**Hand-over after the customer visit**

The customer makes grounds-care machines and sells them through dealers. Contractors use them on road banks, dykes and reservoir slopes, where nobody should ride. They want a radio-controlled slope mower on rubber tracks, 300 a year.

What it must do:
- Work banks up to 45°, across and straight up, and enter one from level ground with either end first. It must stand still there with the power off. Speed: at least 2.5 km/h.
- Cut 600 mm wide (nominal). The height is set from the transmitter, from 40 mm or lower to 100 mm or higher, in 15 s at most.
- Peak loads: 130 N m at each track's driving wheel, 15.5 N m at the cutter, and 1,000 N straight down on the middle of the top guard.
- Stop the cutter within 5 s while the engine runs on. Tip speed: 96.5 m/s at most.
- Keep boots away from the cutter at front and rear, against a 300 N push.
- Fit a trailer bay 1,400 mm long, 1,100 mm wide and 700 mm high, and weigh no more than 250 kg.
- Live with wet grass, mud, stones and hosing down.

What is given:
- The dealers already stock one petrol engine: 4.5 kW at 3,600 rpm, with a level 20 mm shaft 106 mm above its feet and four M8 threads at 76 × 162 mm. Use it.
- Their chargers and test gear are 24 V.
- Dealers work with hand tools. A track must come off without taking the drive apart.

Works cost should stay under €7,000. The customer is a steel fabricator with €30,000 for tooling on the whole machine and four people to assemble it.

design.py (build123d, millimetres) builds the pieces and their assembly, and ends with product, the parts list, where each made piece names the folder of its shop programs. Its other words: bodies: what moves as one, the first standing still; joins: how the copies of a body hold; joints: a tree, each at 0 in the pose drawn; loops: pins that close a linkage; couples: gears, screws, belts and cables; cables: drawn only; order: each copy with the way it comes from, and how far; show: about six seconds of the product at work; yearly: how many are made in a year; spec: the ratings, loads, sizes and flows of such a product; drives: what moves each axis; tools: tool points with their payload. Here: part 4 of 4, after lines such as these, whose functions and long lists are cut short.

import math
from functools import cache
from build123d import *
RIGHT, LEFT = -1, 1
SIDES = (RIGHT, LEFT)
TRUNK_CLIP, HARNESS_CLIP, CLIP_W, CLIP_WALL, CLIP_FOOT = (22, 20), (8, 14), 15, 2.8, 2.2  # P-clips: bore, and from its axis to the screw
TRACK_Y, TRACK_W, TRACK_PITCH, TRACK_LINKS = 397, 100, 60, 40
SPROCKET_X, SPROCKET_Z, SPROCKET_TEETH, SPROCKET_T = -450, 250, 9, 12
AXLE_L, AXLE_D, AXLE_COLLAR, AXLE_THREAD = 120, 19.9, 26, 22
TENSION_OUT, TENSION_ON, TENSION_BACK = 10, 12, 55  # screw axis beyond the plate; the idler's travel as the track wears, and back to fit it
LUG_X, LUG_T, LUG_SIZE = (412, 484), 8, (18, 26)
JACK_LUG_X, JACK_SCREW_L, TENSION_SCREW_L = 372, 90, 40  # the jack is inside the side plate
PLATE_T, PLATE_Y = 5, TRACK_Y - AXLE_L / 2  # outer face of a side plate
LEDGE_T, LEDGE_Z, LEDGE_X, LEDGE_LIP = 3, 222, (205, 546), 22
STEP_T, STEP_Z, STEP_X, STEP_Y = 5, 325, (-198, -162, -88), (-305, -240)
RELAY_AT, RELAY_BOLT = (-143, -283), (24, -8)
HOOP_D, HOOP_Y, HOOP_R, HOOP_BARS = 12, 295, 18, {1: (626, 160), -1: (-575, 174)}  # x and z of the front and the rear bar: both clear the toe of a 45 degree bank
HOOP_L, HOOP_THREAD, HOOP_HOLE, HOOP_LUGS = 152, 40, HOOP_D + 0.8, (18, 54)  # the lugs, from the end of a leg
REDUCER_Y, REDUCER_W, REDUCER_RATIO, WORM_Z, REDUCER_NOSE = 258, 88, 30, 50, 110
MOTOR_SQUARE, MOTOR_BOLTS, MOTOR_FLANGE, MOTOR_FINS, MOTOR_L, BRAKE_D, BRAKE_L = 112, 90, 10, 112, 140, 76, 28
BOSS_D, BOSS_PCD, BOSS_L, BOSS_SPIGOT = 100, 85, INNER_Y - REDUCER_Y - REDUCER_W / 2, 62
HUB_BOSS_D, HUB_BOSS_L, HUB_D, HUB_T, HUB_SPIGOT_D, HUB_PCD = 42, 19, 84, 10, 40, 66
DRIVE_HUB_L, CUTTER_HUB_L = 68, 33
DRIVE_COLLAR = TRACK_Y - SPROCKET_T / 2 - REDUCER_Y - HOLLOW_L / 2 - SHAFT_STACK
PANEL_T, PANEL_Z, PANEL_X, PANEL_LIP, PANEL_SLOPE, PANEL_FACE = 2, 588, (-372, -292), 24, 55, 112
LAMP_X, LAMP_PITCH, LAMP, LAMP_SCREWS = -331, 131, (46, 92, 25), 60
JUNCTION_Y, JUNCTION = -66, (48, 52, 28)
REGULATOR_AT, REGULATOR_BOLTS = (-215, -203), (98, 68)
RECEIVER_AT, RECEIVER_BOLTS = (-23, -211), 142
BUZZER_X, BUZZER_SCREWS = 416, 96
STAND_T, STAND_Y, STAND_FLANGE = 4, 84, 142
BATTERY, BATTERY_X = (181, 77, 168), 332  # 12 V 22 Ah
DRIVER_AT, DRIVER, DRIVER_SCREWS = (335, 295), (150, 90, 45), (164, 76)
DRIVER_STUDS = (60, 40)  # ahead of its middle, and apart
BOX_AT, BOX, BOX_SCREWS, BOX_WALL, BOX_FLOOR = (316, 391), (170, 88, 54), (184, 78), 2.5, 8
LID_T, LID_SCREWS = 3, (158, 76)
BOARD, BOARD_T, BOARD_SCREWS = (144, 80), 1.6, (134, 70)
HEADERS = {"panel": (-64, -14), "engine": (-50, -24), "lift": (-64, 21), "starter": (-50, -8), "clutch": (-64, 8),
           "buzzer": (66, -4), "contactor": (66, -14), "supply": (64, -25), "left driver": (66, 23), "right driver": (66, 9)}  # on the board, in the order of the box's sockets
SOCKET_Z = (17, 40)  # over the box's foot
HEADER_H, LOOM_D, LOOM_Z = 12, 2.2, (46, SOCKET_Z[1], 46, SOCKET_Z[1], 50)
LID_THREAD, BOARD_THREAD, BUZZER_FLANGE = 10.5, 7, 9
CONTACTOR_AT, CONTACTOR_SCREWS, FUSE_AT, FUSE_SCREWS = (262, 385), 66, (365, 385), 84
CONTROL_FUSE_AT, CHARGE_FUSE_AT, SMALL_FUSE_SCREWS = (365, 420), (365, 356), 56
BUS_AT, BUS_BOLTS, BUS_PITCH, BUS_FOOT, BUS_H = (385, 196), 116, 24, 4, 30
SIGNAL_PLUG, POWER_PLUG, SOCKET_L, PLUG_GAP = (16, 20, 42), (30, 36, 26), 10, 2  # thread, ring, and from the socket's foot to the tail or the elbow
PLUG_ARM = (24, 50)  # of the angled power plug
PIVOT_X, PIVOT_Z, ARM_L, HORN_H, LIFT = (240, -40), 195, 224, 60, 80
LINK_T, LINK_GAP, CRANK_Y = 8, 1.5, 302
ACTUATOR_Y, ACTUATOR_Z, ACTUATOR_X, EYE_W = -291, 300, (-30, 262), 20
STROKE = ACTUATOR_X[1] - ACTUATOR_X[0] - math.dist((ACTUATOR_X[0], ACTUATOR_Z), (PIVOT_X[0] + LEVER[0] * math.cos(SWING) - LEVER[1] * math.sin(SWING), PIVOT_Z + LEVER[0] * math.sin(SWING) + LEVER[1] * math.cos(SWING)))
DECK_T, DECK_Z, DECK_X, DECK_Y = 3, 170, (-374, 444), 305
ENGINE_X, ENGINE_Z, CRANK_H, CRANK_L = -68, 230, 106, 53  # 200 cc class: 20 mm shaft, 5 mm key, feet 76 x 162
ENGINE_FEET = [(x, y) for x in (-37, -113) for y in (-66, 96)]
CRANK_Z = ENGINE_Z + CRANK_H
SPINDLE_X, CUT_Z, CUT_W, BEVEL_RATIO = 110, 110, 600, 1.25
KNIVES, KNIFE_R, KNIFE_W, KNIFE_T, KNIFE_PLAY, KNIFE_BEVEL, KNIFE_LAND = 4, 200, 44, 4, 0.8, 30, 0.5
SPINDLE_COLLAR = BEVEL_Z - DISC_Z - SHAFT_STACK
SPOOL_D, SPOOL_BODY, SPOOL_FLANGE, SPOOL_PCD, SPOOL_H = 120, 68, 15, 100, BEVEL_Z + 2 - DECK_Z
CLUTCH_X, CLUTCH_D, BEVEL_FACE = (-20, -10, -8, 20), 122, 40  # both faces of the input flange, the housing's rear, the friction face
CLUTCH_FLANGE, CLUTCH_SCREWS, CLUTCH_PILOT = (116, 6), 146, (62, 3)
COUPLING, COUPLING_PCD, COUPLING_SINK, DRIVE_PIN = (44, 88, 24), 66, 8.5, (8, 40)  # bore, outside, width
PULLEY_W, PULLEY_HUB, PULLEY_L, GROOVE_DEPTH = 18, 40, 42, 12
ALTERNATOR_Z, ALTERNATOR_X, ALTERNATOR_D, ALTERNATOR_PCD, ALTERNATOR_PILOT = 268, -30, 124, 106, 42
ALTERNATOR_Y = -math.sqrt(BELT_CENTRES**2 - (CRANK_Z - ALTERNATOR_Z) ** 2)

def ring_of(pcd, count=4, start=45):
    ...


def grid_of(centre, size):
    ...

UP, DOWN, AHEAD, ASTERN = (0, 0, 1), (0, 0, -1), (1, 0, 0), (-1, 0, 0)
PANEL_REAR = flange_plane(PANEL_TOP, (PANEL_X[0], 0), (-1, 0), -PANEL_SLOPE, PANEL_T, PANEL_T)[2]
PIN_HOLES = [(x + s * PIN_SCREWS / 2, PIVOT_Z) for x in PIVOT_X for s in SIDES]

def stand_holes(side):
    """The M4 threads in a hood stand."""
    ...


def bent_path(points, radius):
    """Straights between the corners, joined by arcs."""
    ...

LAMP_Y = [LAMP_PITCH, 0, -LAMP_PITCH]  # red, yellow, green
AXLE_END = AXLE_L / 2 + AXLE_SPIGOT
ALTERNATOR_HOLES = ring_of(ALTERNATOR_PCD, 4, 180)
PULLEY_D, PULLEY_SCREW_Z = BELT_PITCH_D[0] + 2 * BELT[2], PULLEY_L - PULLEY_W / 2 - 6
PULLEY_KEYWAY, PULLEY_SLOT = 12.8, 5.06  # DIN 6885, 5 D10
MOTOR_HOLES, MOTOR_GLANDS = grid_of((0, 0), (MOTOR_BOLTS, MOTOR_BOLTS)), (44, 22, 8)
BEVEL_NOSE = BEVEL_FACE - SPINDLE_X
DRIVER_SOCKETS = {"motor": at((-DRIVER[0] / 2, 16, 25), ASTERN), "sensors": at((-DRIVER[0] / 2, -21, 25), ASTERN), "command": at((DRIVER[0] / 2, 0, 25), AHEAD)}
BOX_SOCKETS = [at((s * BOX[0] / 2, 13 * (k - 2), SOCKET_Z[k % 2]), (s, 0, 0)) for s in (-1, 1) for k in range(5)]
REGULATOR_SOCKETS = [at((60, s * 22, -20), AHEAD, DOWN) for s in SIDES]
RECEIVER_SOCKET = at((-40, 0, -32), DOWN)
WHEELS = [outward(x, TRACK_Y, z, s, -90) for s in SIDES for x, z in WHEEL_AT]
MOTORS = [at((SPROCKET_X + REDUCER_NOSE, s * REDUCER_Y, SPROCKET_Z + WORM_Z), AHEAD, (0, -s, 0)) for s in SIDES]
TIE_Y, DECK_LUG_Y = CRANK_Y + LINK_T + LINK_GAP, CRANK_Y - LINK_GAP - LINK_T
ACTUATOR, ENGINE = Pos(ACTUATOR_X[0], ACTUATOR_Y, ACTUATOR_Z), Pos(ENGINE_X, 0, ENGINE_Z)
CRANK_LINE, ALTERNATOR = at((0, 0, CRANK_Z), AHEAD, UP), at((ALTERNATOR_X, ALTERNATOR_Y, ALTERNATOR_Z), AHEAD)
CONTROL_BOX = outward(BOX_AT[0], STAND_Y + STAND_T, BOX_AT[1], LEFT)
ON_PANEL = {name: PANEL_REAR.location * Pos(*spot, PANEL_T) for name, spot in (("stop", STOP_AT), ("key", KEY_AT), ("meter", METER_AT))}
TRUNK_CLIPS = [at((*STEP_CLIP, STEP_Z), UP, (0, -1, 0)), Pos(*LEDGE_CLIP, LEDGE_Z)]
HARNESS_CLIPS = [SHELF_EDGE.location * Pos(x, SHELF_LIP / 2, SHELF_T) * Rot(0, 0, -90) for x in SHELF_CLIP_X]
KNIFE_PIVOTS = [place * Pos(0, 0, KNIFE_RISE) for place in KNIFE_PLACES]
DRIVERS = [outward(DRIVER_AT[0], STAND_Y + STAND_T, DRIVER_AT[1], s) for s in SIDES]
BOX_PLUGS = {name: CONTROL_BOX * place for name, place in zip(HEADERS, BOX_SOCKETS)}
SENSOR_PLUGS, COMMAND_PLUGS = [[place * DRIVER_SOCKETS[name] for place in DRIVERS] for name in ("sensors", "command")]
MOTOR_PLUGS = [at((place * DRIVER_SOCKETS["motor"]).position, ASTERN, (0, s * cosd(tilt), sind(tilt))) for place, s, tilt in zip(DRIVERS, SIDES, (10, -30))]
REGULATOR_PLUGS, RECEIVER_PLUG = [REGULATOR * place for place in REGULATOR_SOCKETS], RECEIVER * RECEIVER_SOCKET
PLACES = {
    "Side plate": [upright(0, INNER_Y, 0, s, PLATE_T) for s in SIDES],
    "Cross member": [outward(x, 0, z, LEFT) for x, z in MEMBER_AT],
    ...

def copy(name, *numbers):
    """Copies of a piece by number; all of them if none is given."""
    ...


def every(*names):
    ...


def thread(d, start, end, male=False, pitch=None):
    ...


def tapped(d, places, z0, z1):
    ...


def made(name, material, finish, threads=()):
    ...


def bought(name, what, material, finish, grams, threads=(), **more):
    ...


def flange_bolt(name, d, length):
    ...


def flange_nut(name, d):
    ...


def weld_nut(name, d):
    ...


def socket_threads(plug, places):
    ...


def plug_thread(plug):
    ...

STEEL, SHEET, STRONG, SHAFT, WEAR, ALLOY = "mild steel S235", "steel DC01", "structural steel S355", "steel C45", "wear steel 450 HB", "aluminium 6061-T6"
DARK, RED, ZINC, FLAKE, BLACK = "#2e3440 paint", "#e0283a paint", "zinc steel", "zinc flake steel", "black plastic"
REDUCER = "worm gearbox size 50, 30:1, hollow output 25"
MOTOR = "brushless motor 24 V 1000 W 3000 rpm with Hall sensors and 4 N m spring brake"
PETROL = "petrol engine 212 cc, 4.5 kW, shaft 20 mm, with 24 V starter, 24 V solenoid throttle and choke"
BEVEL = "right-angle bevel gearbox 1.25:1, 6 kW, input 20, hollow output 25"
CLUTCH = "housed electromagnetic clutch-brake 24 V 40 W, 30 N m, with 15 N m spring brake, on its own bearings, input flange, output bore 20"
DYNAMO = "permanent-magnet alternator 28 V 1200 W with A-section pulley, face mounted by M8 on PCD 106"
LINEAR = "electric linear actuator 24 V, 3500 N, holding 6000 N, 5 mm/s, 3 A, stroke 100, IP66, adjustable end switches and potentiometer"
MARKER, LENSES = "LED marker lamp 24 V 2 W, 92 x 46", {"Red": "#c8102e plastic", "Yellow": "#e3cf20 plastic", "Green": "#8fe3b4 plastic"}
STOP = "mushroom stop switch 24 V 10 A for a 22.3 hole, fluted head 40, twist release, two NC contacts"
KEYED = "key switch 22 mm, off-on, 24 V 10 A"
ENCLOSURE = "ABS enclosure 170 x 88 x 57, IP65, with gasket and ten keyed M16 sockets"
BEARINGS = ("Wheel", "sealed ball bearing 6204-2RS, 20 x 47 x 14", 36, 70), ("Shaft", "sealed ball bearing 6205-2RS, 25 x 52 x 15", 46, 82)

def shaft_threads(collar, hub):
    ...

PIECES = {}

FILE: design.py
for entry in [
    made("Side plate", STEEL, DARK, tapped(5, PIN_HOLES, 0, PLATE_T)),
    *[made(name, STEEL, DARK) for name in ("Cross member", "Ledge", "Step", "Actuator lug", "Track beam", "Track box", "Beam bracket", "Torque tube", "Lift lever", "Tie bar", "Crank hub", "Deck", "Engine bed",
                                           "Cross rib", "Long rib", "Hoop lug", "Alternator mount", "Flap strip", "Right rail", "Left rail", "Middle tube", "Front tube", "Cage foot")],
    *[made(name, SHEET, DARK) for name in ("Battery strap", "Drive guard", "Guard end", "Guard screen", "Shelf", "Lamp panel")],
    made("Tension lug", STEEL, DARK, tapped(8, [(TENSION_OUT, 0)], 0, LUG_T)),
    made("Guard bulkhead", SHEET, ZINC),
    made("Right hood stand", STEEL, DARK, tapped(4, stand_holes(RIGHT), 0, STAND_T)),
    made("Left hood stand", STEEL, DARK, tapped(4, stand_holes(LEFT), 0, STAND_T)),
    made("Engine shim", SHEET, ZINC),
    made("Leg insert", ALLOY, "aluminium"),
    made("Hood", STEEL, RED),
    made("Hoop", STRONG, RED, [thread(HOOP_D, (0, s * HOOP_Y, 0), (HOOP_THREAD, s * HOOP_Y, 0), True) for s in SIDES]),
    made("Toe bar", STRONG, RED),
    made("Lift crank", STRONG, DARK, tapped(8, [(0, HORN_H)], 0, LINK_T)),
    made("Deck lug", STEEL, DARK, tapped(8, [(0, 0)], 0, LINK_T)),
    made("Pivot pin", SHAFT, ZINC),
    made("Sprocket", WEAR, "black paint"),
    *[made(name, "ductile iron", "black paint") for name in ("Idler", "Roller")],
    made("Axle", SHAFT, ZINC, [thread(10, (0, 0, s * AXLE_END), (0, 0, s * (AXLE_END - AXLE_THREAD))) for s in SIDES]),
    made("Tension collar", SHAFT, ZINC),
    made("Grass shield", ALLOY, "aluminium"),
    made("Drive boss", ALLOY, "aluminium"),
    made("Sprocket shaft", SHAFT, ZINC, shaft_threads(DRIVE_COLLAR, DRIVE_HUB_L)),
    made("Spindle", SHAFT, ZINC, shaft_threads(SPINDLE_COLLAR, CUTTER_HUB_L)),
    made("Spindle housing", ALLOY, "aluminium", tapped(8, ring_of(SPOOL_PCD), 0, SPOOL_FLANGE) + tapped(8, ring_of(SPOOL_PCD), SPOOL_H, SPOOL_H - SPOOL_FLANGE)),
    made("Seal sleeve", "stainless steel 304", "stainless steel"),
    *[made(name, SHAFT, ZINC, tapped(8, ring_of(HUB_PCD), HUB_BOSS_L, HUB_BOSS_L + HUB_T)) for name in ("Hub", "Cutter hub")],
    made("Cutter disc", STRONG, "black paint"),
    made("Knife", WEAR, "black paint"),
    made("Knife bush", "case-hardening steel 16MnCr5", "blackened steel"),
    made("Engine pulley", SHAFT, ZINC, [thread(6, (PULLEY_HUB / 2, 0, PULLEY_SCREW_Z), (PULLEY_KEYWAY, 0, PULLEY_SCREW_Z))]),
    made("Flap", "rubber NR", "black rubber"),
    made("Battery pad", "foam", "black rubber"),
    made("Control board", "FR4", "green plastic"),
    made("Short rib", STEEL, DARK),
    bought("Track", "rubber track belt 100 x 60 x 40 links, steel cores and cords", "rubber", "#3a3a3c rubber", 8500, flexible=True),
    bought("Belt", "link V-belt A, 13 x 8, pitch length 620, opens at any link", "rubber", "black rubber", 72, flexible=True),
    bought("Reducer case", REDUCER, "cast aluminium", "aluminium", 2000, [thread(6, (REDUCER_NOSE, y, WORM_Z + z), (REDUCER_NOSE - 10, y, WORM_Z + z)) for y, z in MOTOR_HOLES]
           + [thread(8, (x, s * REDUCER_W / 2, z), (x, s * (REDUCER_W / 2 - 18), z)) for s in SIDES for x, z in ring_of(BOSS_PCD)]),
    bought("Reducer worm", REDUCER, "hardened steel", "steel", 550),
    bought("Reducer wheel", REDUCER, "bronze on iron", "bronze", 1000),
    bought("Reducer cap", "steel shaft cover 104 x 18, two holes on PCD 85", "pressed steel", ZINC, 170),
    bought("Motor stator", MOTOR, "aluminium", "black paint", 4000),
    bought("Motor rotor", MOTOR, "steel", "steel", 1700),
    bought("Motor brake", MOTOR, "steel", "dark grey paint", 700),
    bought("Actuator case", LINEAR, "aluminium", "#38393b paint", 1400),
    bought("Actuator rod", LINEAR, "stainless steel", "stainless steel", 400),
    bought("Engine", PETROL, "cast aluminium", "aluminium", 10500, tapped(8, ENGINE_FEET, 0, 18)),
    bought("Fan cover", PETROL, "pressed steel", "black paint", 1500),
    bought("Fuel tank", PETROL, "pressed steel", "#22252c paint", 1100),
    bought("Air cleaner", PETROL, "PP", BLACK, 500),
    bought("Muffler", PETROL, "pressed steel", "#4a4b4e paint", 1300),
    bought("Oil cap", PETROL, "PA6", "#e2b818 plastic", 12),
    bought("Fuel lever", PETROL, "PA6", "#e2b818 plastic", 5),
    bought("Crankshaft", PETROL, "forged steel", "steel", 3800),
    bought("Bevel case", BEVEL, "cast aluminium", "aluminium", 1600, [thread(6, (BEVEL_NOSE, y, z), (BEVEL_NOSE + 8, y, z)) for y, z in ring_of(CLUTCH_SCREWS)]),
    bought("Bevel pinion", BEVEL, "hardened steel", "steel", 350),
    bought("Bevel wheel", BEVEL, "hardened steel", "steel", 700),
    bought("Clutch field", CLUTCH, "steel", ZINC, 2100),
    bought("Clutch rotor", CLUTCH, "steel", "steel", 1200, tapped(8, ring_of(COUPLING_PCD, 3, 0), *CLUTCH_X[:2])),
    bought("Clutch armature", CLUTCH, "steel", "steel", 550),
    bought("Coupling", "flexible plug-in coupling 88 x 24, 50 N m, with six bonded bushes on PCD 66; takes 1.5 mm and 2 degrees", "rubber", "black rubber", 190),
    bought("Drive pin", "hardened dowel pin 8 m6 x 40, steel, ISO 8734", "hardened steel, 60 HRC", "ground steel", 15.7),
    bought("Gearbox cap", "push-on shaft cap 50 x 23", "LDPE", BLACK, 11),
    bought("Alternator stator", DYNAMO, "cast aluminium", "aluminium", 2800, tapped(8, ALTERNATOR_HOLES, 0, 16)),
    bought("Alternator rotor", DYNAMO, "steel", "steel", 1800),
    bought("Battery", "sealed lead-acid battery 12 V 22 Ah", "ABS", BLACK, 6500),
    bought("Motor driver", "brushless motor driver 24 V, 50 A, 100 A peak, IP65, with brake output, booted M6 supply studs and keyed sockets", "aluminium", "black paint", 750,
           [t for name, place in DRIVER_SOCKETS.items() for t in socket_threads(POWER_PLUG if name == "motor" else SIGNAL_PLUG, [place])]),
    bought("Contactor", "sealed dc contactor 24 V coil, 250 A", "PA6-GF30", BLACK, 420),
    bought("Main fuse", "bolt-in fuse 200 A 32 V in its holder", "PA6-GF30", BLACK, 90),
    bought("Control fuse", "blade fuse 15 A 32 V in a sealed holder", "PA6-GF30", BLACK, 35),
    bought("Charge fuse", "bolt-in fuse 60 A 32 V in a sealed holder", "PA6-GF30", BLACK, 40),
    bought("Bus bar", "bus bar 250 A with four M8 studs", "tinned copper on PA6-GF30", BLACK, 190),
    bought("Signal plug", "keyed circular plug M16, IP67, 60 V 8 A, with the poles and coding of its socket", "PA6", BLACK, 22, plug_thread(SIGNAL_PLUG)),
    bought("Power plug", "keyed circular plug M30, angled, IP67, 3 poles, 60 V 100 A", "PA6", BLACK, 95, plug_thread(POWER_PLUG)),
    bought("Starter relay", "starter relay 24 V 100 A", "PA6-GF30", "dark grey plastic", 120),
    bought("Terminal boot", "starter relay 24 V 100 A", "PVC", "red plastic", 6),
    bought("Regulator", "series rectifier-regulator 28 V 45 A, with enable lead", "cast aluminium", "aluminium", 800, tapped(8, grid_of((0, 0), REGULATOR_BOLTS), 0, -17) + socket_threads(POWER_PLUG, REGULATOR_SOCKETS)),
    bought("Receiver", "radio receiver 2.4 GHz, 9 channels, with tilt sensor, 5 V, IP66, brass inserts M8", "PA6-GF30", BLACK, 250,
           tapped(8, [(s * RECEIVER_BOLTS / 2, 0) for s in SIDES], 0, -17) + socket_threads(SIGNAL_PLUG, [RECEIVER_SOCKET])),
    bought("Junction box", "potted harness junction 24 V 10 A, 12 ways, IP67, with adhesive base", "PA6-GF30", BLACK, 80),
    bought("Trunk clip", "cushioned steel cable clamp for a bundle of 22, screw M6", "zinc steel", "black rubber", 17),
    bought("Harness clip", "cushioned steel cable clamp for a bundle of 8, screw M6", "zinc steel", "black rubber", 10),
    bought("Buzzer", "warning buzzer 24 V 30 mA", "ABS", BLACK, 35, tapped(4, [(0, s * BUZZER_SCREWS / 2) for s in SIDES], 0, -BUZZER_FLANGE)),
    bought("Control box", ENCLOSURE, "ABS", "grey plastic", 330,
           tapped(4, grid_of((0, 0), LID_SCREWS), BOX[2], BOX[2] - LID_THREAD) + tapped(3, grid_of((0, 0), BOARD_SCREWS), BOX_FLOOR, BOX_FLOOR - BOARD_THREAD) + socket_threads(SIGNAL_PLUG, BOX_SOCKETS)),
    bought("Control box lid", "ABS enclosure lid 170 x 88 with gasket", "ABS", "grey plastic", 50),
    *[bought(f"{colour} lamp base", f"{colour.lower()} {MARKER}", "ABS", "chrome", 45, tapped(4, [(0, s * LAMP_SCREWS / 2) for s in SIDES], 0, 9)) for colour in LENSES],
    *[bought(f"{colour} lens", f"{colour.lower()} {MARKER}", "PC", finish, 25) for colour, finish in LENSES.items()],
    bought("Stop button body", STOP, "PA6", BLACK, 42, [thread(22, (0, 0, -0.5), (0, 0, -13), True, 1.5)]),
    bought("Stop button head", STOP, "PA6", "red plastic", 14),
    bought("Key switch", KEYED, "PA6", BLACK, 50, [thread(22, (0, 0, -0.5), (0, 0, -13), True, 1.5)]),
    bought("Switch key", KEYED, "nickel silver", "chrome", 8),
    bought("Panel nut", "panel nut M22 x 1.5", "PA6", "grey plastic", 4, [thread(22, (0, 0, 0), (0, 0, 6), False, 1.5)]),
    bought("Hour meter", "panel hour meter 24 V, 30 x 18", "ABS", BLACK, 30),
    *[bought(f"{kind} bearing {ring} ring", what, "bearing steel 100Cr6", "steel", grams) for kind, what, *masses in BEARINGS for ring, grams in zip(("inner", "outer"), masses)],
    bought("Shaft seal", "rotary shaft seal 30 x 52 x 7, type AS, nbr", "rubber", "black rubber", 20),
    bought("Shaft key", "parallel key DIN6885 A 8 x 7 x 63, steel C45", "steel C45", "bright steel", 27),
    bought("Spindle key", "parallel key DIN6885 A 8 x 7 x 28, steel C45", "steel C45", "bright steel", 11.5),
    bought("Crank key", "parallel key DIN6885 A 5 x 5 x 45, steel C45", "steel C45", "bright steel", 9),
    *[bought(name, "large washer ISO7093 M10, 30 x 2.5, zinc steel", "steel", ZINC, 12) for name in ("End washer", "Axle washer")],
    bought("Crank bush", "flanged plain bush 16 x 18 x 28, flange 24, plastic", "filled pa6 with solid lubricant", "dark grey plastic", 2.5),
    bought("Eye bush", "flanged plain bush 10 x 12 x 9, flange 18, plastic", "filled pa6 with solid lubricant", "dark grey plastic", 0.7),
    bought("Link screw", "shoulder screw 10 x 10, M8, ISO 7379, 12.9, zinc flake ISO 10683", "alloy steel 12.9", FLAKE, 21, [thread(8, (0, 0, 0), (0, 0, -13), True)]),
    bought("Actuator pin", "shoulder screw 10 x 20, M8, ISO 7379, 12.9, zinc flake ISO 10683", "alloy steel 12.9", FLAKE, 27, [thread(8, (0, 0, 0), (0, 0, -13), True)]),
    flange_bolt("Axle bolt", 10, 20),
    flange_bolt("Boss bolt", 8, 50),
    flange_bolt("End bolt", 10, 20),
    flange_bolt("Sprocket bolt", 8, 20),
    flange_bolt("Cap bolt", 8, 16),
    flange_bolt("Flap bolt", 6, 20),
    flange_bolt("Housing bolt", 8, 16),
    flange_bolt("Gearbox bolt", 8, 25),
    flange_bolt("Disc bolt", 8, 16),
    flange_bolt("Engine bolt", 8, 20),
    flange_bolt("Alternator bolt", 8, 16),
    flange_bolt("Guard bolt", 6, 10),
    flange_bolt("Strap bolt", 6, 10),
    flange_bolt("Relay bolt", 6, 12),
    flange_bolt("Bus bolt", 6, 12),
    flange_bolt("Foot bolt", 8, 20),
    flange_bolt("Leg bolt", 8, 40),
    flange_bolt("Shelf bolt", 8, 16),
    flange_bolt("Hood bolt", 6, 12),
    weld_nut("Beam nut", 10),
    weld_nut("Foot nut", 8),
    flange_nut("Actuator nut", 8),
    flange_nut("Knife nut", 10),
    flange_nut("Leg nut", 8),
    {"Clip screw": {"bought": "ISO4762 M6x12", "finish": ZINC}},
    {"Motor screw": {"bought": "ISO4762 M6x20", "finish": ZINC}},
    {"Pivot screw": {"bought": "ISO7380 M5x10", "finish": ZINC}},
    {"Clutch screw": {"bought": "ISO4762 M6x16", "finish": ZINC}},
    {"Coupling screw": {"bought": "ISO4762 M8x25", "finish": ZINC}},
    {"Collar screw": {"bought": "ISO4762 M10x25", "finish": ZINC}},
    {"Beam bolt": {"bought": "ISO7380 M10x20", "finish": ZINC}},
    {"Knife bolt": {"bought": "ISO10642 M10x25", "finish": ZINC}},
    {"Board screw": {"bought": "ISO7380 M3x8", "finish": ZINC}},
    {"Lid screw": {"bought": "ISO7380 M4x12", "finish": ZINC}},
    {"Unit screw": {"bought": "ISO7380 M4x8", "finish": ZINC}},
    {"Lamp screw": {"bought": "ISO7380 M4x10", "finish": ZINC}},
    {"Meter screw": {"bought": "ISO7380 M3x10", "finish": ZINC}},
    {"Buzzer screw": {"bought": "ISO7380 M4x10", "finish": ZINC}},
    {"Tension screw": {"bought": f"ISO4017 M8x{TENSION_SCREW_L}", "finish": ZINC}},
    {"Jack screw": {"bought": f"ISO4017 M8x{JACK_SCREW_L}", "finish": ZINC}},
    {"Tension nut": {"bought": "ISO4035 M8", "finish": ZINC}},
    {"Set screw": {"bought": "ISO4026 M6x8", "finish": ZINC}},
    {"Clinch nut": {"bought": "CLINCH M6"}},
    {"Hoop nut": {"bought": "ISO4032 M12", "finish": ZINC}},
    {"Link nut": {"bought": "ISO4035 M8", "finish": ZINC}},
    {"Flap nut": {"bought": "ISO7040 M6", "finish": ZINC}},
    {"Meter nut": {"bought": "ISO10511 M3", "finish": ZINC}},
]:
    PIECES.update(entry)

SIDE_NAME = ("right", "left")
WHEEL_NAME = [f"{side} {name}" for side in SIDE_NAME for name in ("rear idler", "roller 1", "roller 2", "roller 3", "front idler")]
WHEEL_COPY = [f"Idler-{2 * (k // 5) + 1 + k % 5 // 4}" if k % 5 in (0, 4) else f"Roller-{3 * (k // 5) + k % 5}" for k in range(10)]
HUB_COPY, KEY_COPY = every("Hub", "Cutter hub"), every("Shaft key", "Spindle key")
ENGINE_PARTS = "Engine", "Fan cover", "Fuel tank", "Air cleaner", "Muffler", "Oil cap", "Fuel lever"


def pair(name, k):
    return copy(name, 2 * k - 1, 2 * k)


def four(name, k):
    return copy(name, *range(4 * k - 3, 4 * k + 1))


def on_shaft(k):
    return [c for name in ("Shaft bearing inner ring", "End washer", "End bolt") for c in pair(name, k)] + KEY_COPY[2 * k - 2:2 * k] + [f"Seal sleeve-{k}", HUB_COPY[k - 1]]


# The clutch is drawn engaged, its armature and rotor in one body; without current it parts and brakes the cutter (0.15 kg m2 from 2880 rpm with 18.75 N m: 2.4 s)
BODIES = {
    "frame": ["Side plate-1"],
    **{f"{side} sprocket": on_shaft(k) + four("Sprocket bolt", k) + [f"Sprocket-{k}", f"Sprocket shaft-{k}", f"Reducer wheel-{k}"] for k, side in enumerate(SIDE_NAME, 1)},
    **{f"{side} rotor": [f"Motor rotor-{k}", f"Reducer worm-{k}"] for k, side in enumerate(SIDE_NAME, 1)},
    **{name: [WHEEL_COPY[k]] + pair("Wheel bearing outer ring", k + 1) for k, name in enumerate(WHEEL_NAME)},
    "rocker": every("Torque tube", "Lift lever") + [c for name in ("Lift crank", "Crank hub", "Crank bush", "Eye bush") for c in pair(name, 1)] + pair("Link screw", 3) + pair("Link nut", 3),
    **{f"{side} rear crank": [f"{name}-{k + 2}" for name in ("Lift crank", "Crank hub", "Crank bush", "Eye bush")] + [f"Link screw-{k + 6}", f"Link nut-{k + 6}"] for k, side in enumerate(SIDE_NAME, 1)},
    **{f"{side} tie bar": [f"Tie bar-{k}"] + copy("Eye bush", k + 4, k + 6) for k, side in enumerate(SIDE_NAME, 1)},
    "actuator rod": ["Actuator rod-1", "Actuator pin-1", "Actuator nut-1"],
    "actuator case": ["Actuator case-1", "Actuator pin-2", "Actuator nut-2"],
    "deck": every("Deck", "Deck lug", "Cross rib", "Long rib", "Short rib", "Engine bed", "Engine shim", "Flap", "Flap strip", "Flap bolt", "Flap nut", "Spindle housing", "Housing bolt", "Bevel case", "Gearbox bolt", "Gearbox cap", "Clutch field", "Clutch screw",
                  *ENGINE_PARTS, "Engine bolt", "Alternator mount", "Alternator stator", "Alternator bolt", "Belt", "Drive guard", "Guard end", "Guard screen", "Guard bulkhead", "Guard bolt")
    + four("Link screw", 1) + four("Link nut", 1) + copy("Clinch nut", 12, 13, 14, 15) + pair("Shaft bearing outer ring", 3) + ["Shaft seal-3"],
    "crankshaft": every("Crankshaft", "Crank key", "Engine pulley", "Set screw", "Drive pin", "Coupling", "Coupling screw", "Clutch armature", "Clutch rotor", "Bevel pinion"),
    "alternator": ["Alternator rotor-1"],
    "cutter": on_shaft(3) + every("Spindle", "Bevel wheel", "Cutter disc", "Disc bolt", "Knife bush", "Knife bolt", "Knife nut"),
    **{f"knife {k}": [f"Knife-{k}"] for k in range(1, KNIVES + 1)},
    "stop button": ["Stop button head-1"],
    "key": ["Switch key-1"],
}


def joined(how, piece, others):
    return [[piece, other, how] for other in others]


JOINS = [
    *[j for k in (1, 2) for j in joined("weld", f"Side plate-{k}", every("Cross member", "Ledge") + [f"Tension lug-{k}", f"Track box-{k}"] + four("Beam bracket", k) + copy("Hoop lug")[k - 1::2])],
    *[j for k in (1, 2) for j in joined("weld", f"Track box-{k}", four("Beam bracket", k)) + joined("weld", f"Track beam-{k}", pair("Tension lug", k + 1))],
    *[[nut, bracket, "weld"] for nut, bracket in zip(copy("Beam nut"), copy("Beam bracket"))],
    *joined("weld", "Step-1", ["Side plate-1", "Actuator lug-1"]),
    *joined("weld", "Ledge-1", every("Right hood stand", "Left hood stand", "Foot nut") + copy("Cross member", 3, 4)),
    *[[pad, wall, "glue"] for pad, wall in zip(copy("Battery pad"), 2 * ["Right hood stand-1"] + 2 * ["Left hood stand-1"] + 6 * ["Battery strap-1"])],
    *joined("weld", "Right rail-1", every("Middle tube", "Front tube", "Lamp panel", "Shelf") + ["Cage foot-1"]),
    *joined("weld", "Left rail-1", every("Middle tube", "Front tube", "Lamp panel") + ["Cage foot-2"]),
    ["Junction box-1", "Lamp panel-1", "glue"],
    *[[bar, hoop, "weld"] for bar, hoop in zip(copy("Toe bar"), copy("Hoop"))],
    *joined("weld", "Shelf-1", every("Middle tube", "Lamp panel")),
    *joined("weld", "Deck-1", every("Deck lug", "Engine bed", "Cross rib", "Long rib", "Short rib", "Alternator mount")),
    *[j for rib in copy("Long rib") for j in joined("weld", rib, every("Cross rib", "Short rib"))],
    *joined("weld", "Drive guard-1", every("Guard end", "Guard screen")),
    *joined("press", "Engine pulley-1", copy("Drive pin")),
    ["Gearbox cap-1", "Bevel case-1", "press"],
    *joined("weld", "Torque tube-1", pair("Lift crank", 1) + ["Lift lever-1"]),
    *[[f"Crank hub-{k}", f"Lift crank-{k}", "weld"] for k in range(1, 5)],
    *[[nut, sheet, "press"] for nut, sheet in zip(copy("Clinch nut"), ["Ledge-1"] * 4 + ["Step-1"] + [f"{side} hood stand-1" for side in ("Left", "Left", "Right", "Right", "Right", "Left")] + ["Deck-1"] * 4
                                                   + ["Step-1", "Ledge-1", "Shelf-1", "Shelf-1", "Ledge-1", "Ledge-1"])],
    *[[f"Crank bush-{k}", f"Crank hub-{k}", "press"] for k in range(1, 5)],
    *[[bush, link, "press"] for bush, link in zip(copy("Eye bush"), copy("Lift crank") + 2 * copy("Tie bar"))],
    *[j for k in range(10) for j in joined("press", WHEEL_COPY[k], pair("Wheel bearing outer ring", k + 1)) + joined("press", f"Axle-{k + 1}", pair("Wheel bearing inner ring", k + 1))],
    *[j for k, housing in enumerate(every("Drive boss", "Spindle housing"), 1) for j in joined("press", housing, pair("Shaft bearing outer ring", k) + [f"Shaft seal-{k}"])],
    *[j for k, shaft in enumerate(every("Sprocket shaft", "Spindle"), 1) for j in joined("press", shaft, pair("Shaft bearing inner ring", k))],
]


def hinge(name, on, point, axis=(0, 1, 0), moves=None, **more):
    return {"name": name, "type": "hinge", "on": on, "moves": moves or name, "at": list(point), "axis": list(axis), **more}


ARM_Y = CRANK_Y + LINK_T / 2
JOINTS = [
    *[hinge(f"{side} track", "frame", (SPROCKET_X, s * TRACK_Y, SPROCKET_Z), moves=f"{side} sprocket") for s, side in zip(SIDES, SIDE_NAME)],
    *[hinge(f"{side} rotor", "frame", place.position, AHEAD) for place, side in zip(MOTORS, SIDE_NAME)],
    *[hinge(name, "frame", place.position) for name, place in zip(WHEEL_NAME, WHEELS)],
    hinge("actuator rod", "frame", ACTUATOR.position),
    {"name": "lift", "type": "slide", "on": "actuator rod", "moves": "actuator case", "at": list(ACTUATOR.position + Vector(150, 0, 0)), "axis": list(AHEAD), "range": [-STROKE, 0]},  # as the end switches are set
    hinge("rocker", "frame", (PIVOT_X[0], -ARM_Y, PIVOT_Z)),
    hinge("deck", "rocker", (PIVOT_X[0] - ARM_L, -ARM_Y, PIVOT_Z)),
    *[hinge(f"{side} rear crank", "frame", (PIVOT_X[1], s * ARM_Y, PIVOT_Z)) for s, side in zip(SIDES, SIDE_NAME)],
    *[hinge(f"{side} tie bar", "rocker", (PIVOT_X[0], s * (TIE_Y + LINK_T / 2), PIVOT_Z + HORN_H)) for s, side in zip(SIDES, SIDE_NAME)],
    hinge("cutter", "deck", (SPINDLE_X, 0, DECK_Z), UP),
    hinge("crankshaft", "deck", (ENGINE_X, 0, CRANK_Z), AHEAD),
    hinge("alternator", "deck", ALTERNATOR.position, AHEAD),
    *[hinge(f"knife {k}", "cutter", place.position + Vector(0, 0, KNIFE_T / 2), UP) for k, place in enumerate(KNIFE_PIVOTS, 1)],
    {"name": "stop button", "type": "slide", "on": "frame", "moves": "stop button", "at": list(ON_PANEL["stop"].position), "axis": list(-PANEL_REAR.z_dir), "range": [0, 5],
     "holds_by": ["Stop button head-1", "Stop button body-1"]},
    hinge("key", "frame", ON_PANEL["key"].position, -PANEL_REAR.z_dir, range=[0, 90], holds_by=["Switch key-1", "Key switch-1"]),
]
LOOPS = [
    {"between": ["actuator case", "rocker"], "at": [ACTUATOR_X[1], ACTUATOR_Y, ACTUATOR_Z], "axis": [0, 1, 0]},
    *[{"between": [f"{side} tie bar", f"{side} rear crank"], "at": [PIVOT_X[1], s * (TIE_Y + LINK_T / 2), PIVOT_Z + HORN_H], "axis": [0, 1, 0]} for s, side in zip(SIDES, SIDE_NAME)],
    *[{"between": ["deck", f"{side} rear crank"], "at": [PIVOT_X[1] - ARM_L, s * ARM_Y, PIVOT_Z], "axis": [0, 1, 0]} for s, side in zip(SIDES, SIDE_NAME)],
]
COUPLES = [
    *[{"follows": f"{side} rotor", "drive": f"{side} track", "ratio": REDUCER_RATIO, "between": [f"Reducer worm-{k}", f"Reducer wheel-{k}"], "unit": True} for k, side in enumerate(SIDE_NAME, 1)],
    *[{"follows": name, "drive": f"{SIDE_NAME[k // 5]} track", "between": [WHEEL_COPY[k], f"Sprocket-{k // 5 + 1}"], "belt": f"Track-{k // 5 + 1}"} for k, name in enumerate(WHEEL_NAME)],
    {"follows": "crankshaft", "drive": "cutter", "ratio": BEVEL_RATIO, "between": ["Bevel pinion-1", "Bevel wheel-1"], "unit": True},
    {"follows": "alternator", "drive": "crankshaft", "between": ["Alternator rotor-1", "Engine pulley-1"], "belt": "Belt-1"},
]


def put(copies, way=None, travel=60):
    return {"put": [copies] if isinstance(copies, str) else copies, **({"from": list(way), "travel": travel} if way else {})}


def fit(name, *numbers, travel=40):
    """Fasteners go in along their own axes, those of one direction in one step."""
    steps = {}
    for c in copy(name, *numbers):
        way = Plane(PLACES[name][int(c.rpartition("-")[2]) - 1]).z_dir
        steps.setdefault(tuple(round(v, 5) + 0.0 for v in way), []).append(c)
    return [put(copies, way, travel) for way, copies in steps.items()]


def fit_beside(name, travel, aside, *numbers):
    """Where there is little room along its axis, each copy is brought to it from the side."""
    return [{"put": [c], "path": [[round(v, 3) + 0.0 for v in Plane(PLACES[name][int(c.rpartition("-")[2]) - 1]).z_dir * travel], list(aside)]} for c in copy(name, *numbers)]


def singly(name, *numbers, travel=40):
    return [step for k in numbers or range(1, len(PLACES[name]) + 1) for step in fit(name, k, travel=travel)]


def group(name, steps):
    return {"group": name, "steps": steps}


def bearing(kind, k):
    return [f"{kind} bearing inner ring-{k}", f"{kind} bearing outer ring-{k}"]


def out(side):
    return (0, side, 0)


def wheel_steps(k):
    s = SIDES[k // 5]
    return [group(WHEEL_NAME[k], [put(WHEEL_COPY[k]), put(bearing("Wheel", 2 * k + 1), out(-s)), put(f"Axle-{k + 1}", out(s), 120), put(bearing("Wheel", 2 * k + 2), out(s), 90),
                                  *fit("Grass shield", 2 * k + 1, 2 * k + 2, travel=70)]), put(f"@{WHEEL_NAME[k]}", out(s), 80)]


def cartridge(k, housing, shaft, way):
    """A shaft in its housing, with bearings, seal and keys."""
    return [put(housing), put(bearing("Shaft", 2 * k - 1), [-v for v in way]), put(shaft, way, 280), put(bearing("Shaft", 2 * k), way, 110), put(f"Shaft seal-{k}", way, 100),
            put(f"Seal sleeve-{k}", way, 100), *(fit("Shaft key", 2 * k - 1, 2 * k) if k < 3 else fit("Spindle key"))]


def shaft_end(k):
    return [*fit("End washer", k), *fit("End bolt", k)]


def drive_steps(k):
    s = SIDES[k - 1]
    screws = range(4 * k - 3, 4 * k + 1)
    unit = group(f"drive {k}", [*cartridge(k, f"Drive boss-{k}", f"Sprocket shaft-{k}", out(s)), put([f"Reducer {part}-{k}" for part in ("case", "worm", "wheel")], out(-s), 110), *shaft_end(2 * k - 1),
                                *fit("Reducer cap", k), *fit("Cap bolt", 2 * k - 1, 2 * k),
                                put([f"Motor {part}-{k}" for part in ("stator", "rotor", "brake")], AHEAD), *fit("Motor screw", *screws, travel=150)])
    return [unit, {"put": [f"@drive {k}"], "path": [[0, -105 * s, 0], [0, 0, 300]]}, *fit("Boss bolt", *screws, travel=70), put(f"Hub-{k}", out(s), 80), *shaft_end(2 * k),
            put(f"Sprocket-{k}", out(s)), *fit("Sprocket bolt", *screws)]


def axle_bolts(*numbers):
    return [*fit("Axle washer", *numbers, travel=15), *fit("Axle bolt", *numbers, travel=30)]


def collars(*numbers):
    return [*fit("Tension collar", *numbers, travel=20), *fit("Collar screw", *numbers)]


def side_steps(k):
    s, brackets = SIDES[k - 1], range(4 * k - 3, 4 * k + 1)
    return [put(f"Side plate-{k}"), put(f"Track box-{k}", out(s)), *[step for n in brackets for step in (group(f"bracket {n}", [put(f"Beam bracket-{n}"), *fit("Beam nut", n)]), put(f"@bracket {n}", out(s)))],
            put([f"Tension lug-{k}"] + copy("Hoop lug")[k - 1::2], out(-s))]


def crank_steps(k):
    return [put(f"Lift crank-{k}"), *fit("Crank hub", k), *fit("Crank bush", k), *fit("Eye bush", k)]


ORDER = [
    # the chassis is welded and coated
    group("right stand", [put("Right hood stand-1"), *fit("Clinch nut", 8, 9, 10)]), group("left stand", [put("Left hood stand-1"), *fit("Clinch nut", 6, 7, 11)]), group("step", [put("Step-1"), *fit("Clinch nut", 5, 16)]),
    group("right side", side_steps(1)), group("left side", side_steps(2)),
    put("Ledge-1"), *fit("Clinch nut", 1, 2, 3, 4, 17, 20, 21), *fit("Foot nut"), put("@right stand", UP), put("@left stand", UP), put("@right side", out(RIGHT)), put(copy("Cross member"), out(LEFT)), put("@left side", out(LEFT)),
    put("@step", UP), put("Actuator lug-1", AHEAD),
    # drives and wheels; each axle stands in its side plate, and the idlers are bolted while the deck is out
    *drive_steps(1), *drive_steps(2), *[step for k in range(10) for step in wheel_steps(k)], *axle_bolts(1, 5), *collars(1, 2), *fit("Tension nut", 1, 2, travel=15), *fit("Jack screw", travel=100),
    # the deck with its gearbox and linkage comes in from below
    group("rocker", [put("Torque tube-1"), put("Lift lever-1", out(RIGHT)), put("Lift crank-1", out(RIGHT)), put("Lift crank-2", out(LEFT)), *fit("Crank hub", 1, 2), *fit("Crank bush", 1, 2), *fit("Eye bush", 1, 2)]),
    group("right rear crank", crank_steps(3)), group("left rear crank", crank_steps(4)),
    group("right tie bar", [put("Tie bar-1"), *fit("Eye bush", 5, 7)]), group("left tie bar", [put("Tie bar-2"), *fit("Eye bush", 6, 8)]),
    group("spindle", cartridge(3, "Spindle housing-1", "Spindle-1", DOWN)),
    group("deck", [
        put("Deck-1"), *fit("Clinch nut", 12, 13, 14, 15), put(copy("Cross rib"), DOWN), put(copy("Long rib"), DOWN), put("Short rib-1", DOWN), put(every("Deck lug", "Engine bed", "Alternator mount"), UP),
        put("@spindle", UP, 100), *fit("Housing bolt"), put("Cutter hub-1", DOWN), *shaft_end(6),
        put(every("Bevel case", "Bevel pinion", "Bevel wheel"), UP, 120), *fit("Gearbox bolt", travel=100), *shaft_end(5), *fit("Gearbox cap"),
        put(every("Alternator stator", "Alternator rotor"), UP, 150), *fit("Alternator bolt"),
        put(every("Clutch field", "Clutch rotor", "Clutch armature"), ASTERN), put("Guard bulkhead-1", ASTERN, 70), *fit("Clutch screw", travel=80), put("Coupling-1", ASTERN, 20), *fit("Coupling screw"),
        put("@rocker", UP, 80), put("@right rear crank", out(RIGHT)), put("@left rear crank", out(LEFT)), *fit("Link screw", 1, 2, 3, 4), *fit("Link nut", 1, 2, 3, 4, travel=15),
        put("@right tie bar", out(RIGHT)), put("@left tie bar", out(LEFT)), put(four("Link nut", 2), ASTERN, 30), *fit("Link screw", 5, 6, 7, 8)]),
    put("@deck", DOWN, 420), *fit("Pivot pin", travel=50), *fit("Pivot screw"),
    put(every("Actuator rod", "Actuator case"), UP, 100), *fit("Actuator pin"), *fit("Actuator nut", travel=20),
    group("pulley", [put("Engine pulley-1"), *fit("Drive pin")]), group("engine", [put(every(*ENGINE_PARTS, "Crankshaft")), *fit("Crank key"), put("@pulley", AHEAD), *fit("Set screw")]),
    put(copy("Engine shim"), UP), {"put": ["@engine"], "path": [[-32, 0, 0], [0, 0, 350]]}, *fit("Engine bolt", travel=100),
    {"put": ["Belt-1"], "in_place": "wound"}, group("guard", [put("Drive guard-1"), put("Guard end-1", ASTERN), put("Guard screen-1", DOWN, 280)]),
    {"put": ["@guard"], "path": [[0, 0, 242], [36, 0, 0], [0, 0, 150]]}, *singly("Guard bolt", travel=200),
    *axle_bolts(2, 3, 4, 6, 7, 8), {"put": copy("Track"), "in_place": "wound"},
    *[step for k, s in enumerate(SIDES, 1) for step in (group(f"beam {k}", [put(f"Track beam-{k}"), put(pair("Tension lug", k + 1), out(s))]), put(f"@beam {k}", out(s)))],
    *fit("Beam bolt"), *axle_bolts(*range(9, 17)), *collars(3, 4), *fit("Tension nut", 3, 4, 5, 6, travel=15), *fit("Tension screw", travel=32),
    # electrics
    group("control box", [put("Control box-1"), *fit("Control board"), *fit("Board screw"), *fit("Control box lid"), *fit("Lid screw")]),
    {"put": ["@control box"], "path": [[0, 20, 0], [250, 0, 0]]}, *fit("Motor driver"), *fit("Contactor"), *fit("Main fuse"), *fit("Control fuse"), *fit("Charge fuse"), *singly("Unit screw", travel=70),
    *fit("Bus bar"), *fit("Bus bolt"), *fit_beside("Power plug", 35, (0, -150, 100), 1), *fit_beside("Power plug", 25, (0, 150, 100), 2),
    *fit_beside("Signal plug", 10, (0, 250, 0), 1, 3, 5, 2, 4, 6, 8, 10, 7, 9, 12, 14), *fit_beside("Signal plug", 10, (0, -150, 0), 11, 13),
    *fit("Battery pad", 1, 2, 3, 4), put(every("Starter relay", "Terminal boot"), UP), *fit("Relay bolt"), *fit("Trunk clip"), *fit("Clip screw", 1, 2),
    group("cage", [
        group("shelf", [put("Shelf-1"), *fit("Clinch nut", 18, 19)]),
        put("Right rail-1"), put(every("Middle tube", "Front tube", "Lamp panel"), out(LEFT)), put("Left rail-1", out(LEFT)), put(copy("Cage foot"), DOWN), put("@shelf", DOWN),
        *[put(every(f"{colour} lamp base", f"{colour} lens"), UP) for colour in LENSES], *fit("Lamp screw"),
        put(every("Stop button body", "Stop button head"), PANEL_REAR.z_dir, 70), put(every("Key switch", "Switch key"), PANEL_REAR.z_dir, 70), *fit("Panel nut", travel=45), *fit("Hour meter"), *fit("Meter screw"), *fit("Meter nut", travel=15),
        put(every("Regulator", "Receiver", "Junction box"), DOWN), *fit("Shelf bolt"), *fit("Signal plug", 15), *fit_beside("Power plug", 9, (0, 0, -60), 3, 4),
        *fit("Harness clip"), *fit("Clip screw", 3, 4), *fit("Leg insert", travel=110)]),
    put("@cage", UP, 420), *fit("Foot bolt", travel=30), *fit("Leg bolt", travel=45), *fit("Leg nut", travel=20),
    # batteries and hood slide in from the front, under the cage
    group("strap", [put("Battery strap-1"), *fit("Battery pad", *range(5, 11), travel=15)]),
    group("batteries", [put("Battery-1"), put("Battery-2", out(LEFT)), put("@strap", UP, 180)]), put("@batteries", AHEAD, 350), *fit("Strap bolt"),
    group("hood", [put("Hood-1"), put("Buzzer-1", DOWN), *fit("Buzzer screw")]), {"put": ["@hood"], "path": [[0, 0, 4], [450, 0, 0]]}, *fit("Hood bolt"),
    # cutter, flaps and hoops
    group("cutter", [put("Cutter disc-1"), put(copy("Knife"), DOWN), put(copy("Knife bush"), DOWN), *fit("Knife bolt"), *fit("Knife nut")]), put("@cutter", DOWN), *fit("Disc bolt"),
    *fit_beside("Flap", 5, (0, 0, -100)), *fit_beside("Flap strip", 5, (0, 0, -100)), *fit("Flap bolt", travel=25), *fit("Flap nut", travel=15),
    put(four("Hoop nut", 1), DOWN, 40), *[step for k, way in ((1, AHEAD), (2, ASTERN)) for step in (group(f"hoop {k}", [put(f"Hoop-{k}"), put(f"Toe bar-{k}", DOWN)]), put(f"@hoop {k}", way, 80))], *fit_beside("Hoop nut", 15, (0, 0, -100), 5, 6, 7, 8),
]


def lead(d, colour, *stretches):
    """A cable along the corners of each (body, corner, ...); from one body to the next it hangs free."""
    through = []
    for body, *corners in stretches:
        edges = bent_path([Vector(c) for c in corners], 3.3 * d).order_edges()
        stations = [(e, t) for e in edges for t in ((0,) if e.geom_type == GeomType.LINE else (0, 0.5))] + [(edges[-1], 1)]
        through += [[body, [round(v, 2) for v in e.position_at(t)], [round(v, 4) for v in e.tangent_at(t)]] for e, t in stations]
    return {"d": d, "finish": colour, "through": through}


def fixed(d, colour, *corners):
    return lead(d, colour, ("frame", *corners))


PLUS, MINUS, SHEATH, BRAID = "red plastic", "black plastic", "black rubber", "stainless steel"
MAIN_D, BRANCH_D = 10.5, 8  # 35 and 16 mm2
POST_X, POST_Y, POST_Z = (BATTERY_X - 72, BATTERY_X + 72), BATTERY[1] / 2 + 18, LEDGE_Z + BATTERY[2] + 11
WALL_Y = STAND_Y + STAND_T
FUSE_IN, FUSE_OUT = [(FUSE_AT[0] + s * 23, -WALL_Y - 36, FUSE_AT[1]) for s in (1, -1)]
MAIN_IN, MAIN_OUT = [(CONTACTOR_AT[0] + s * 14, -WALL_Y - 60, CONTACTOR_AT[1]) for s in (1, -1)]
CONTROL_IN, CONTROL_OUT = [(CONTROL_FUSE_AT[0] + s * 12, -WALL_Y - 29.5, CONTROL_FUSE_AT[1]) for s in (1, -1)]
CHARGE_OUT, CHARGE_IN = [(CHARGE_FUSE_AT[0] + s * 12, -WALL_Y - 32, CHARGE_FUSE_AT[1]) for s in (1, -1)]
PLUS_STUDS, MINUS_STUDS = [[tuple((place * Pos(DRIVER_STUDS[0], s * DRIVER_STUDS[1] / 2, DRIVER[2] + 12)).position) for place in DRIVERS] for s in (1, -1)]
BUS_STUDS = [(BUS_AT[0] + BUS_PITCH * (k - 1.5), BUS_AT[1], LEDGE_Z + BUS_H + 4) for k in range(4)]
GLAND_X, GLAND_Y, GLAND_Z = SPROCKET_X + REDUCER_NOSE + MOTOR_L + MOTOR_GLANDS[2], REDUCER_Y - MOTOR_GLANDS[0], SPROCKET_Z + WORM_Z
POWER_Z, SENSOR_Z, BRANCH_Z = GLAND_Z + MOTOR_GLANDS[1], GLAND_Z - MOTOR_GLANDS[1], 566
_, HARNESS_Y, HARNESS_Z = (HARNESS_CLIPS[0] * Pos(-HARNESS_CLIP[1], 0, HARNESS_CLIP[0] / 2 + CLIP_WALL)).position
RIGHT_RING, LEFT_RING = [(place * Pos(-TRUNK_CLIP[1], 0, TRUNK_CLIP[0] / 2 + CLIP_WALL)).position for place in TRUNK_CLIPS]
OVER_RING, UNDER_RING = 3.2, -7.6  # where the power and the sensor cable lie in a trunk clip


def tail(plug, run, aside=0):
    """Out of a signal plug, and straight on for this far."""
    return [tuple((plug * Pos(aside, 0, SIGNAL_PLUG[2] + d)).position) for d in (0, run)]


def arm(plug, run, aside=0):
    """Out of a power plug, and straight on for this far."""
    return [tuple((plug * Pos(PLUG_ARM[1] + d, aside, POWER_PLUG[2])).position) for d in (0, run)]


def loom(place, header, top):
    """Inside the control box, from the back of a socket up and over into a plug of the board; drawn as one of its wires"""
    start, bend_at = [(place * Pos(0, 0, -BOX_WALL - run)).position for run in (0, 3.5 * LOOM_D)]
    riser = [(bend_at.X, bend_at.Y, top)] if top > SOCKET_Z[1] else []
    corners = [start, bend_at, *riser, (*header, top), (*header, BOX_FLOOR + BOARD_T + HEADER_H)]
    return fixed(LOOM_D, PLUS, *[(CONTROL_BOX * Pos(corner)).position for corner in corners])


def from_junction(side, dx, out):
    return LAMP_X + dx, JUNCTION_Y + side * (JUNCTION[1] / 2 + out), BRANCH_Z


def behind(name, depth):
    return tuple((ON_PANEL[name] * Pos(0, 0, -depth)).position)

# Rails
#   24 V battery rail: two 12 V 22 Ah batteries in series; 35 mm2. Three fuses stand on it side by side: main 200 A, charge 60 A and control 15 A.
#     The alternator charges it through the regulator, 28 V 45 A, whose leads go to the battery's side of the main fuse and to its minus post.
#   24 V drive rail: from the main fuse through the 250 A contactor, and by a 16 mm2 lead of its own to each motor driver: 50 A each, 100 A for 10 s.
#     Both drivers and the engine return by their own leads to the minus bus bar.
#   24 V control rail: from the control fuse through the board's 10 A fuse and the key switch; 7 A at most.
#   24 V stop rail: from the control rail through the stop button. It feeds contactor coil, lift relays, ignition relay and the armed rail:
#     a push on the button drops the drive rail, sets the motor brakes and the cutter brake, and stops the engine.
#   24 V armed rail: from the stop rail through relay K4, 2.2 A, for clutch and starter relay. The controller reads it back, and doesn't close K4 on an earthed lead or a shorted switch.
#   5 V logic rail: from the board's step-down converter, 0.5 A, for the controller, the receiver and the lift's potentiometer.
# Loads; each of the board's plugs has its own coded socket on the control box
#   Track motors: each its own driver, by a 3 x 10 mm2 cable; Hall sensors and spring brake by a 7-core cable to the same driver; speed, direction and enable from J7 and J8.
#   Lift motor: reversing relays K1 and K2 at J5, 3 A; its potentiometer in the same 5-core cable.   Cutter clutch-brake: J4, 1.7 A, ramped in so as not to stall the engine.
#   Throttle and choke solenoids, ignition and low-oil switch: J3, by the braided lead; the conduit beside the engine is its own loom.
#   Starter motor, 24 V: from the main fuse through the starter relay, whose coil is on J11; it returns by the engine's earth lead.
#   Lamps, hour meter, key switch, stop button, receiver (on a screened core) and the regulator's enable lead: J2, by the panel harness.   Contactor coil: J9.   Buzzer: J10.   Supply: J1.
# The cage lifts off when the panel's plug and the regulator's two are drawn. The buzzer's lead has slack for the 450 mm that the hood slides.
CABLES = [
    # batteries, main fuse and contactor
    fixed(MAIN_D, PLUS, (POST_X[0], -POST_Y, POST_Z), (POST_X[0], -28, POST_Z + 8), (POST_X[0], 28, POST_Z + 8), (POST_X[0], POST_Y, POST_Z)),
    fixed(MAIN_D, PLUS, (POST_X[1], -POST_Y, POST_Z), (464, -POST_Y, POST_Z), (464, FUSE_IN[1] - 1, FUSE_IN[2]), (FUSE_IN[0], FUSE_IN[1] - 1, FUSE_IN[2])),
    fixed(MAIN_D, PLUS, (FUSE_OUT[0], FUSE_OUT[1] - 1, FUSE_OUT[2]), (326, FUSE_OUT[1] - 1, FUSE_OUT[2]), (296, *MAIN_IN[1:]), MAIN_IN),
    fixed(MAIN_D, MINUS, (POST_X[1], POST_Y, POST_Z), (466, POST_Y, POST_Z), (508, 70, 300), (500, BUS_AT[1], BUS_STUDS[3][2] + 1), (*BUS_STUDS[3][:2], BUS_STUDS[3][2] + 1)),
    # a plus and a minus lead to each driver
    fixed(BRANCH_D, PLUS, MAIN_OUT, (272, MAIN_OUT[1], PLUS_STUDS[0][2]), PLUS_STUDS[0]),
    fixed(BRANCH_D, PLUS, MAIN_OUT, (266, -166, 335), (486, -160, 335), (486, *PLUS_STUDS[1][1:]), PLUS_STUDS[1]),
    fixed(BRANCH_D, MINUS, BUS_STUDS[2], (412, 165, 252), (476, 160, 246), (476, *MINUS_STUDS[0][1:]), MINUS_STUDS[0]),
    fixed(BRANCH_D, MINUS, BUS_STUDS[1], (BUS_STUDS[1][0], 186, MINUS_STUDS[1][2]), MINUS_STUDS[1]),
    # track motors: power, then Hall sensors and brake
    fixed(15, SHEATH, (GLAND_X, -GLAND_Y, POWER_Z), (-174, -GLAND_Y, POWER_Z), (-136, RIGHT_RING.Y, RIGHT_RING.Z + OVER_RING), (40, RIGHT_RING.Y, RIGHT_RING.Z + OVER_RING), *arm(MOTOR_PLUGS[0], 73)[::-1]),
    fixed(15, SHEATH, (GLAND_X, GLAND_Y, POWER_Z), (-160, GLAND_Y, POWER_Z), (-70, 280, 256), (LEFT_RING.X, 280, LEFT_RING.Z + OVER_RING), *arm(MOTOR_PLUGS[1], 30)[::-1]),
    fixed(6, SHEATH, (GLAND_X, -GLAND_Y, SENSOR_Z), (-172, -GLAND_Y, SENSOR_Z), (-136, RIGHT_RING.Y, RIGHT_RING.Z + UNDER_RING), (40, RIGHT_RING.Y, RIGHT_RING.Z + UNDER_RING), (185, RIGHT_RING.Y, 312),
          *tail(SENSOR_PLUGS[0], 28)[::-1]),
    fixed(6, SHEATH, (GLAND_X, GLAND_Y, SENSOR_Z), (-165, GLAND_Y, SENSOR_Z), (-76, 280, 243), (LEFT_RING.X, 280, LEFT_RING.Z + UNDER_RING), (LEFT_RING.X, 194, LEFT_RING.Z + UNDER_RING),
          (206, 162, LEFT_RING.Z + UNDER_RING), (200, 135, 280), *tail(SENSOR_PLUGS[1], 42)[::-1]),
    # starter: feed, lead from the boot, and earth
    fixed(BRANCH_D, SHEATH, (FUSE_OUT[0], FUSE_OUT[1] - 2, FUSE_OUT[2] + 3), (315, -165, 400), (245, -190, 362), (150, -200, 360), (-105, -222, 372), (RELAY_AT[0], RELAY_AT[1] + 24, STEP_Z + 36)),
    lead(6, PLUS, ("frame", (-158.6, -267.4, STEP_Z + 33), (-185, -241, STEP_Z + 33), (-185, -228, 388)), ("deck", (-170, -138, 370), (-170, -121, 341))),
    lead(BRANCH_D, MINUS, ("frame", BUS_STUDS[0], (300, BUS_AT[1], 280), (192, BUS_AT[1], 280), (176, 104, 230)), ("deck", (72, 94, 196), (35, 100, 241), (ENGINE_X - 23, 100, 241))),
    # alternator to regulator, and regulator to the batteries
    lead(10, SHEATH, ("deck", (ALTERNATOR_X + 100, ALTERNATOR_Y + 30, ALTERNATOR_Z), (142, ALTERNATOR_Y + 30, ALTERNATOR_Z), (142, ALTERNATOR_Y + 30, 398), (90, -160, 398)),
         ("frame", (-20, -215, 402), *arm(REGULATOR_PLUGS[0], 110)[::-1])),
    fixed(BRANCH_D, PLUS, *arm(REGULATOR_PLUGS[1], 45, -5), (40, -186, 468), (85, -186, 418), (170, -178, 410), (205, -126, 350), (320, -124, 350), CHARGE_IN),
    fixed(BRANCH_D, PLUS, CHARGE_OUT, FUSE_IN),
    fixed(BRANCH_D, MINUS, *arm(REGULATOR_PLUGS[1], 45, 5), (50, -174, 468), (90, -172, 432), (174, -168, 432), (174, 40, 432), (350, 40, 432), (POST_X[1], POST_Y, POST_Z + 3)),
    # control box: its looms, then its front plugs
    *[loom(*way) for way in zip(BOX_SOCKETS, HEADERS.values(), LOOM_Z + LOOM_Z[::-1])],
    fixed(3, PLUS, FUSE_IN, CONTROL_IN),
    fixed(3, PLUS, *tail(BOX_PLUGS["supply"], 19, 2), (458, 80, 414), (458, CONTROL_OUT[1], 414), (420, CONTROL_OUT[1], 432), (365, CONTROL_OUT[1], 432), CONTROL_OUT),
    fixed(3, MINUS, *tail(BOX_PLUGS["supply"], 13, -2), (450, 76, 404), (430, 66, 412), (POST_X[1], POST_Y, POST_Z + 4)),
    fixed(4, SHEATH, *tail(BOX_PLUGS["contactor"], 22), (452, 70, 424), (448, -124, 424), (400, -126, 429), (CONTACTOR_AT[0], -124, 429), (CONTACTOR_AT[0], -124, CONTACTOR_AT[1] + 25)),
    fixed(3, SHEATH, *tail(BOX_PLUGS["buzzer"], 12), (450, 165, 422), (280, 165, 408), (280, 165, 435), (444, 165, 435), (444, 50, 435), (BUZZER_X, 40, 432), (BUZZER_X, 22, 432)),
    fixed(5, SHEATH, *tail(BOX_PLUGS["left driver"], 28), *tail(COMMAND_PLUGS[1], 19)[::-1]),
    fixed(5, SHEATH, *tail(BOX_PLUGS["right driver"], 19), (471, -113, 360), *tail(COMMAND_PLUGS[0], 19)[::-1]),
    # control box, rear plugs: engine, clutch, lift and starter relay
    lead(6, BRAID, ("frame", *tail(BOX_PLUGS["engine"], 14), (160, 126, 380)), ("deck", (95, 104, 372), (70, 96, 404), (-50, 96, 404), (-76, 100, 404))),
    lead(4, SHEATH, ("frame", *tail(BOX_PLUGS["clutch"], 16), (173, 98, 335)), ("deck", (130, 80, 290), (108, 80, CRANK_Z - 30), (BEVEL_FACE - 3, 80, CRANK_Z - 30), (BEVEL_FACE - 3, CLUTCH_FLANGE[0] / 2, CRANK_Z - 30))),
    lead(5, SHEATH, ("frame", *tail(BOX_PLUGS["lift"], 20), (169, -160, 388), (105, -200, 385)),
         ("actuator case", (115, -256, 330), (281, -259, 330), (281, -297, 330), (ACTUATOR_X[0] + 281, -297, 330))),
    fixed(3, SHEATH, *tail(BOX_PLUGS["starter"], 13), (176, -186, 374), (95, -188, 374), (60, -256, 368), (-80, -258, 342), (RELAY_AT[0] + 11, -258, 342)),
    # panel harness to its junction; from there lamps, key switch, stop button, hour meter, receiver and the regulator's enable lead
    fixed(8, SHEATH, *tail(BOX_PLUGS["panel"], 29), (160, HARNESS_Y, 420), (85, HARNESS_Y, 424), (55, HARNESS_Y, HARNESS_Z), (-200, HARNESS_Y, HARNESS_Z), (LAMP_X + 15, HARNESS_Y, 550),
          from_junction(RIGHT, 15, 16), from_junction(RIGHT, 15, 0)),
    *[fixed(3, SHEATH, from_junction(side, dx, 0), (LAMP_X, y, BRANCH_Z), (LAMP_X, y, PANEL_Z)) for y, side, dx in zip(LAMP_Y, (LEFT, LEFT, RIGHT), (8, 0, 0))],
    *[fixed(d, SHEATH, from_junction(LEFT, dx, 0), from_junction(LEFT, dx, 20), (LAMP_X + dx, behind(name, 0)[1] - 35, BRANCH_Z - 8), behind(name, depth + 30), behind(name, depth))
      for name, d, dx, depth in (("key", 4, 16, 40), ("stop", 4, -16, 47), ("meter", 3, -8, 24))],
    fixed(4, SHEATH, from_junction(RIGHT, 7, 0), (LAMP_X + 7, HARNESS_Y - 6, HARNESS_Z - 14), (-100, HARNESS_Y, HARNESS_Z - 14), (-63, HARNESS_Y, 490), *tail(RECEIVER_PLUG, 20)[::-1]),
    fixed(3, SHEATH, from_junction(RIGHT, -8, 0), (LAMP_X - 8, -180, 553), (REGULATOR_AT[0] - 60, -180, 553)),
    # the engine's own loom, from the ignition coil round the tank to the oil switch
    lead(11, SHEATH, ("deck", (-250, -90, 375), (-250, -114, 436), (-150, -108, 438), (-48, -122, 440), (-45, -55, 441), (-76, -44, 441))),
]

product = {
    "name": "Radio-controlled tracked slope mower",
    "yearly": 300,
    "pieces": PIECES,
    "bodies": BODIES,
    "joins": JOINS,
    "joints": JOINTS,
    "loops": LOOPS,
    "couples": COUPLES,
    "drives": [
        # 3.2 N m x 30 x 0.75 at 3000 rpm; 100 rpm at the sprocket is 3.2 km/h
        *[{"joint": f"{side} track", "by": [f"Motor stator-{k}", f"Motor rotor-{k}"], "rated": 70, "peak": 130, "speed": 600, "brake": True} for k, side in enumerate(SIDE_NAME, 1)],
        # the actuator has no brake, but its screw locks itself
        {"joint": "lift", "by": ["Actuator case-1", "Actuator rod-1"], "rated": 3500, "peak": 3500, "speed": 5, "brake": True},
        # 12 N m x 1.25 x 0.96 at 3600 rpm; 2880 rpm is 90 m/s at the knife tips. Charging at full current takes 5 N m of it
        {"joint": "cutter", "by": ["Engine-1", "Crankshaft-1"], "rated": 14, "peak": 15.5, "speed": 17280, "brake": True},
    ],
    "tools": [{"on": "Cutter disc-1", "at": [SPINDLE_X, 0, CUT_Z], "payload_kg": 0}],
    "cables": CABLES,
    "order": ORDER,
    "show": [
        {"move": {"cutter": 720}, "seconds": 1},
        {"move": {"lift": -STROKE, "cutter": 1800}, "seconds": 1.5},
        {"move": {"right track": 400, "left track": 400, "cutter": 3600}, "seconds": 2, "steady": True},
        {"move": {"right track": 600, "left track": 200, "cutter": 4680}, "seconds": 1},
        {"move": {"lift": 0, "cutter": 5400}, "seconds": 1.5},
    ],
    "spec": {"grams": 237000, "size": [1240, 960, 615], "volts": 24,
             "loads": [*[{"joint": f"{side} track", "newton_metres": 130} for side in SIDE_NAME], {"joint": "cutter", "newton_metres": 15.5}, {"on": "Middle tube-1", "newtons": 1000}]},
}
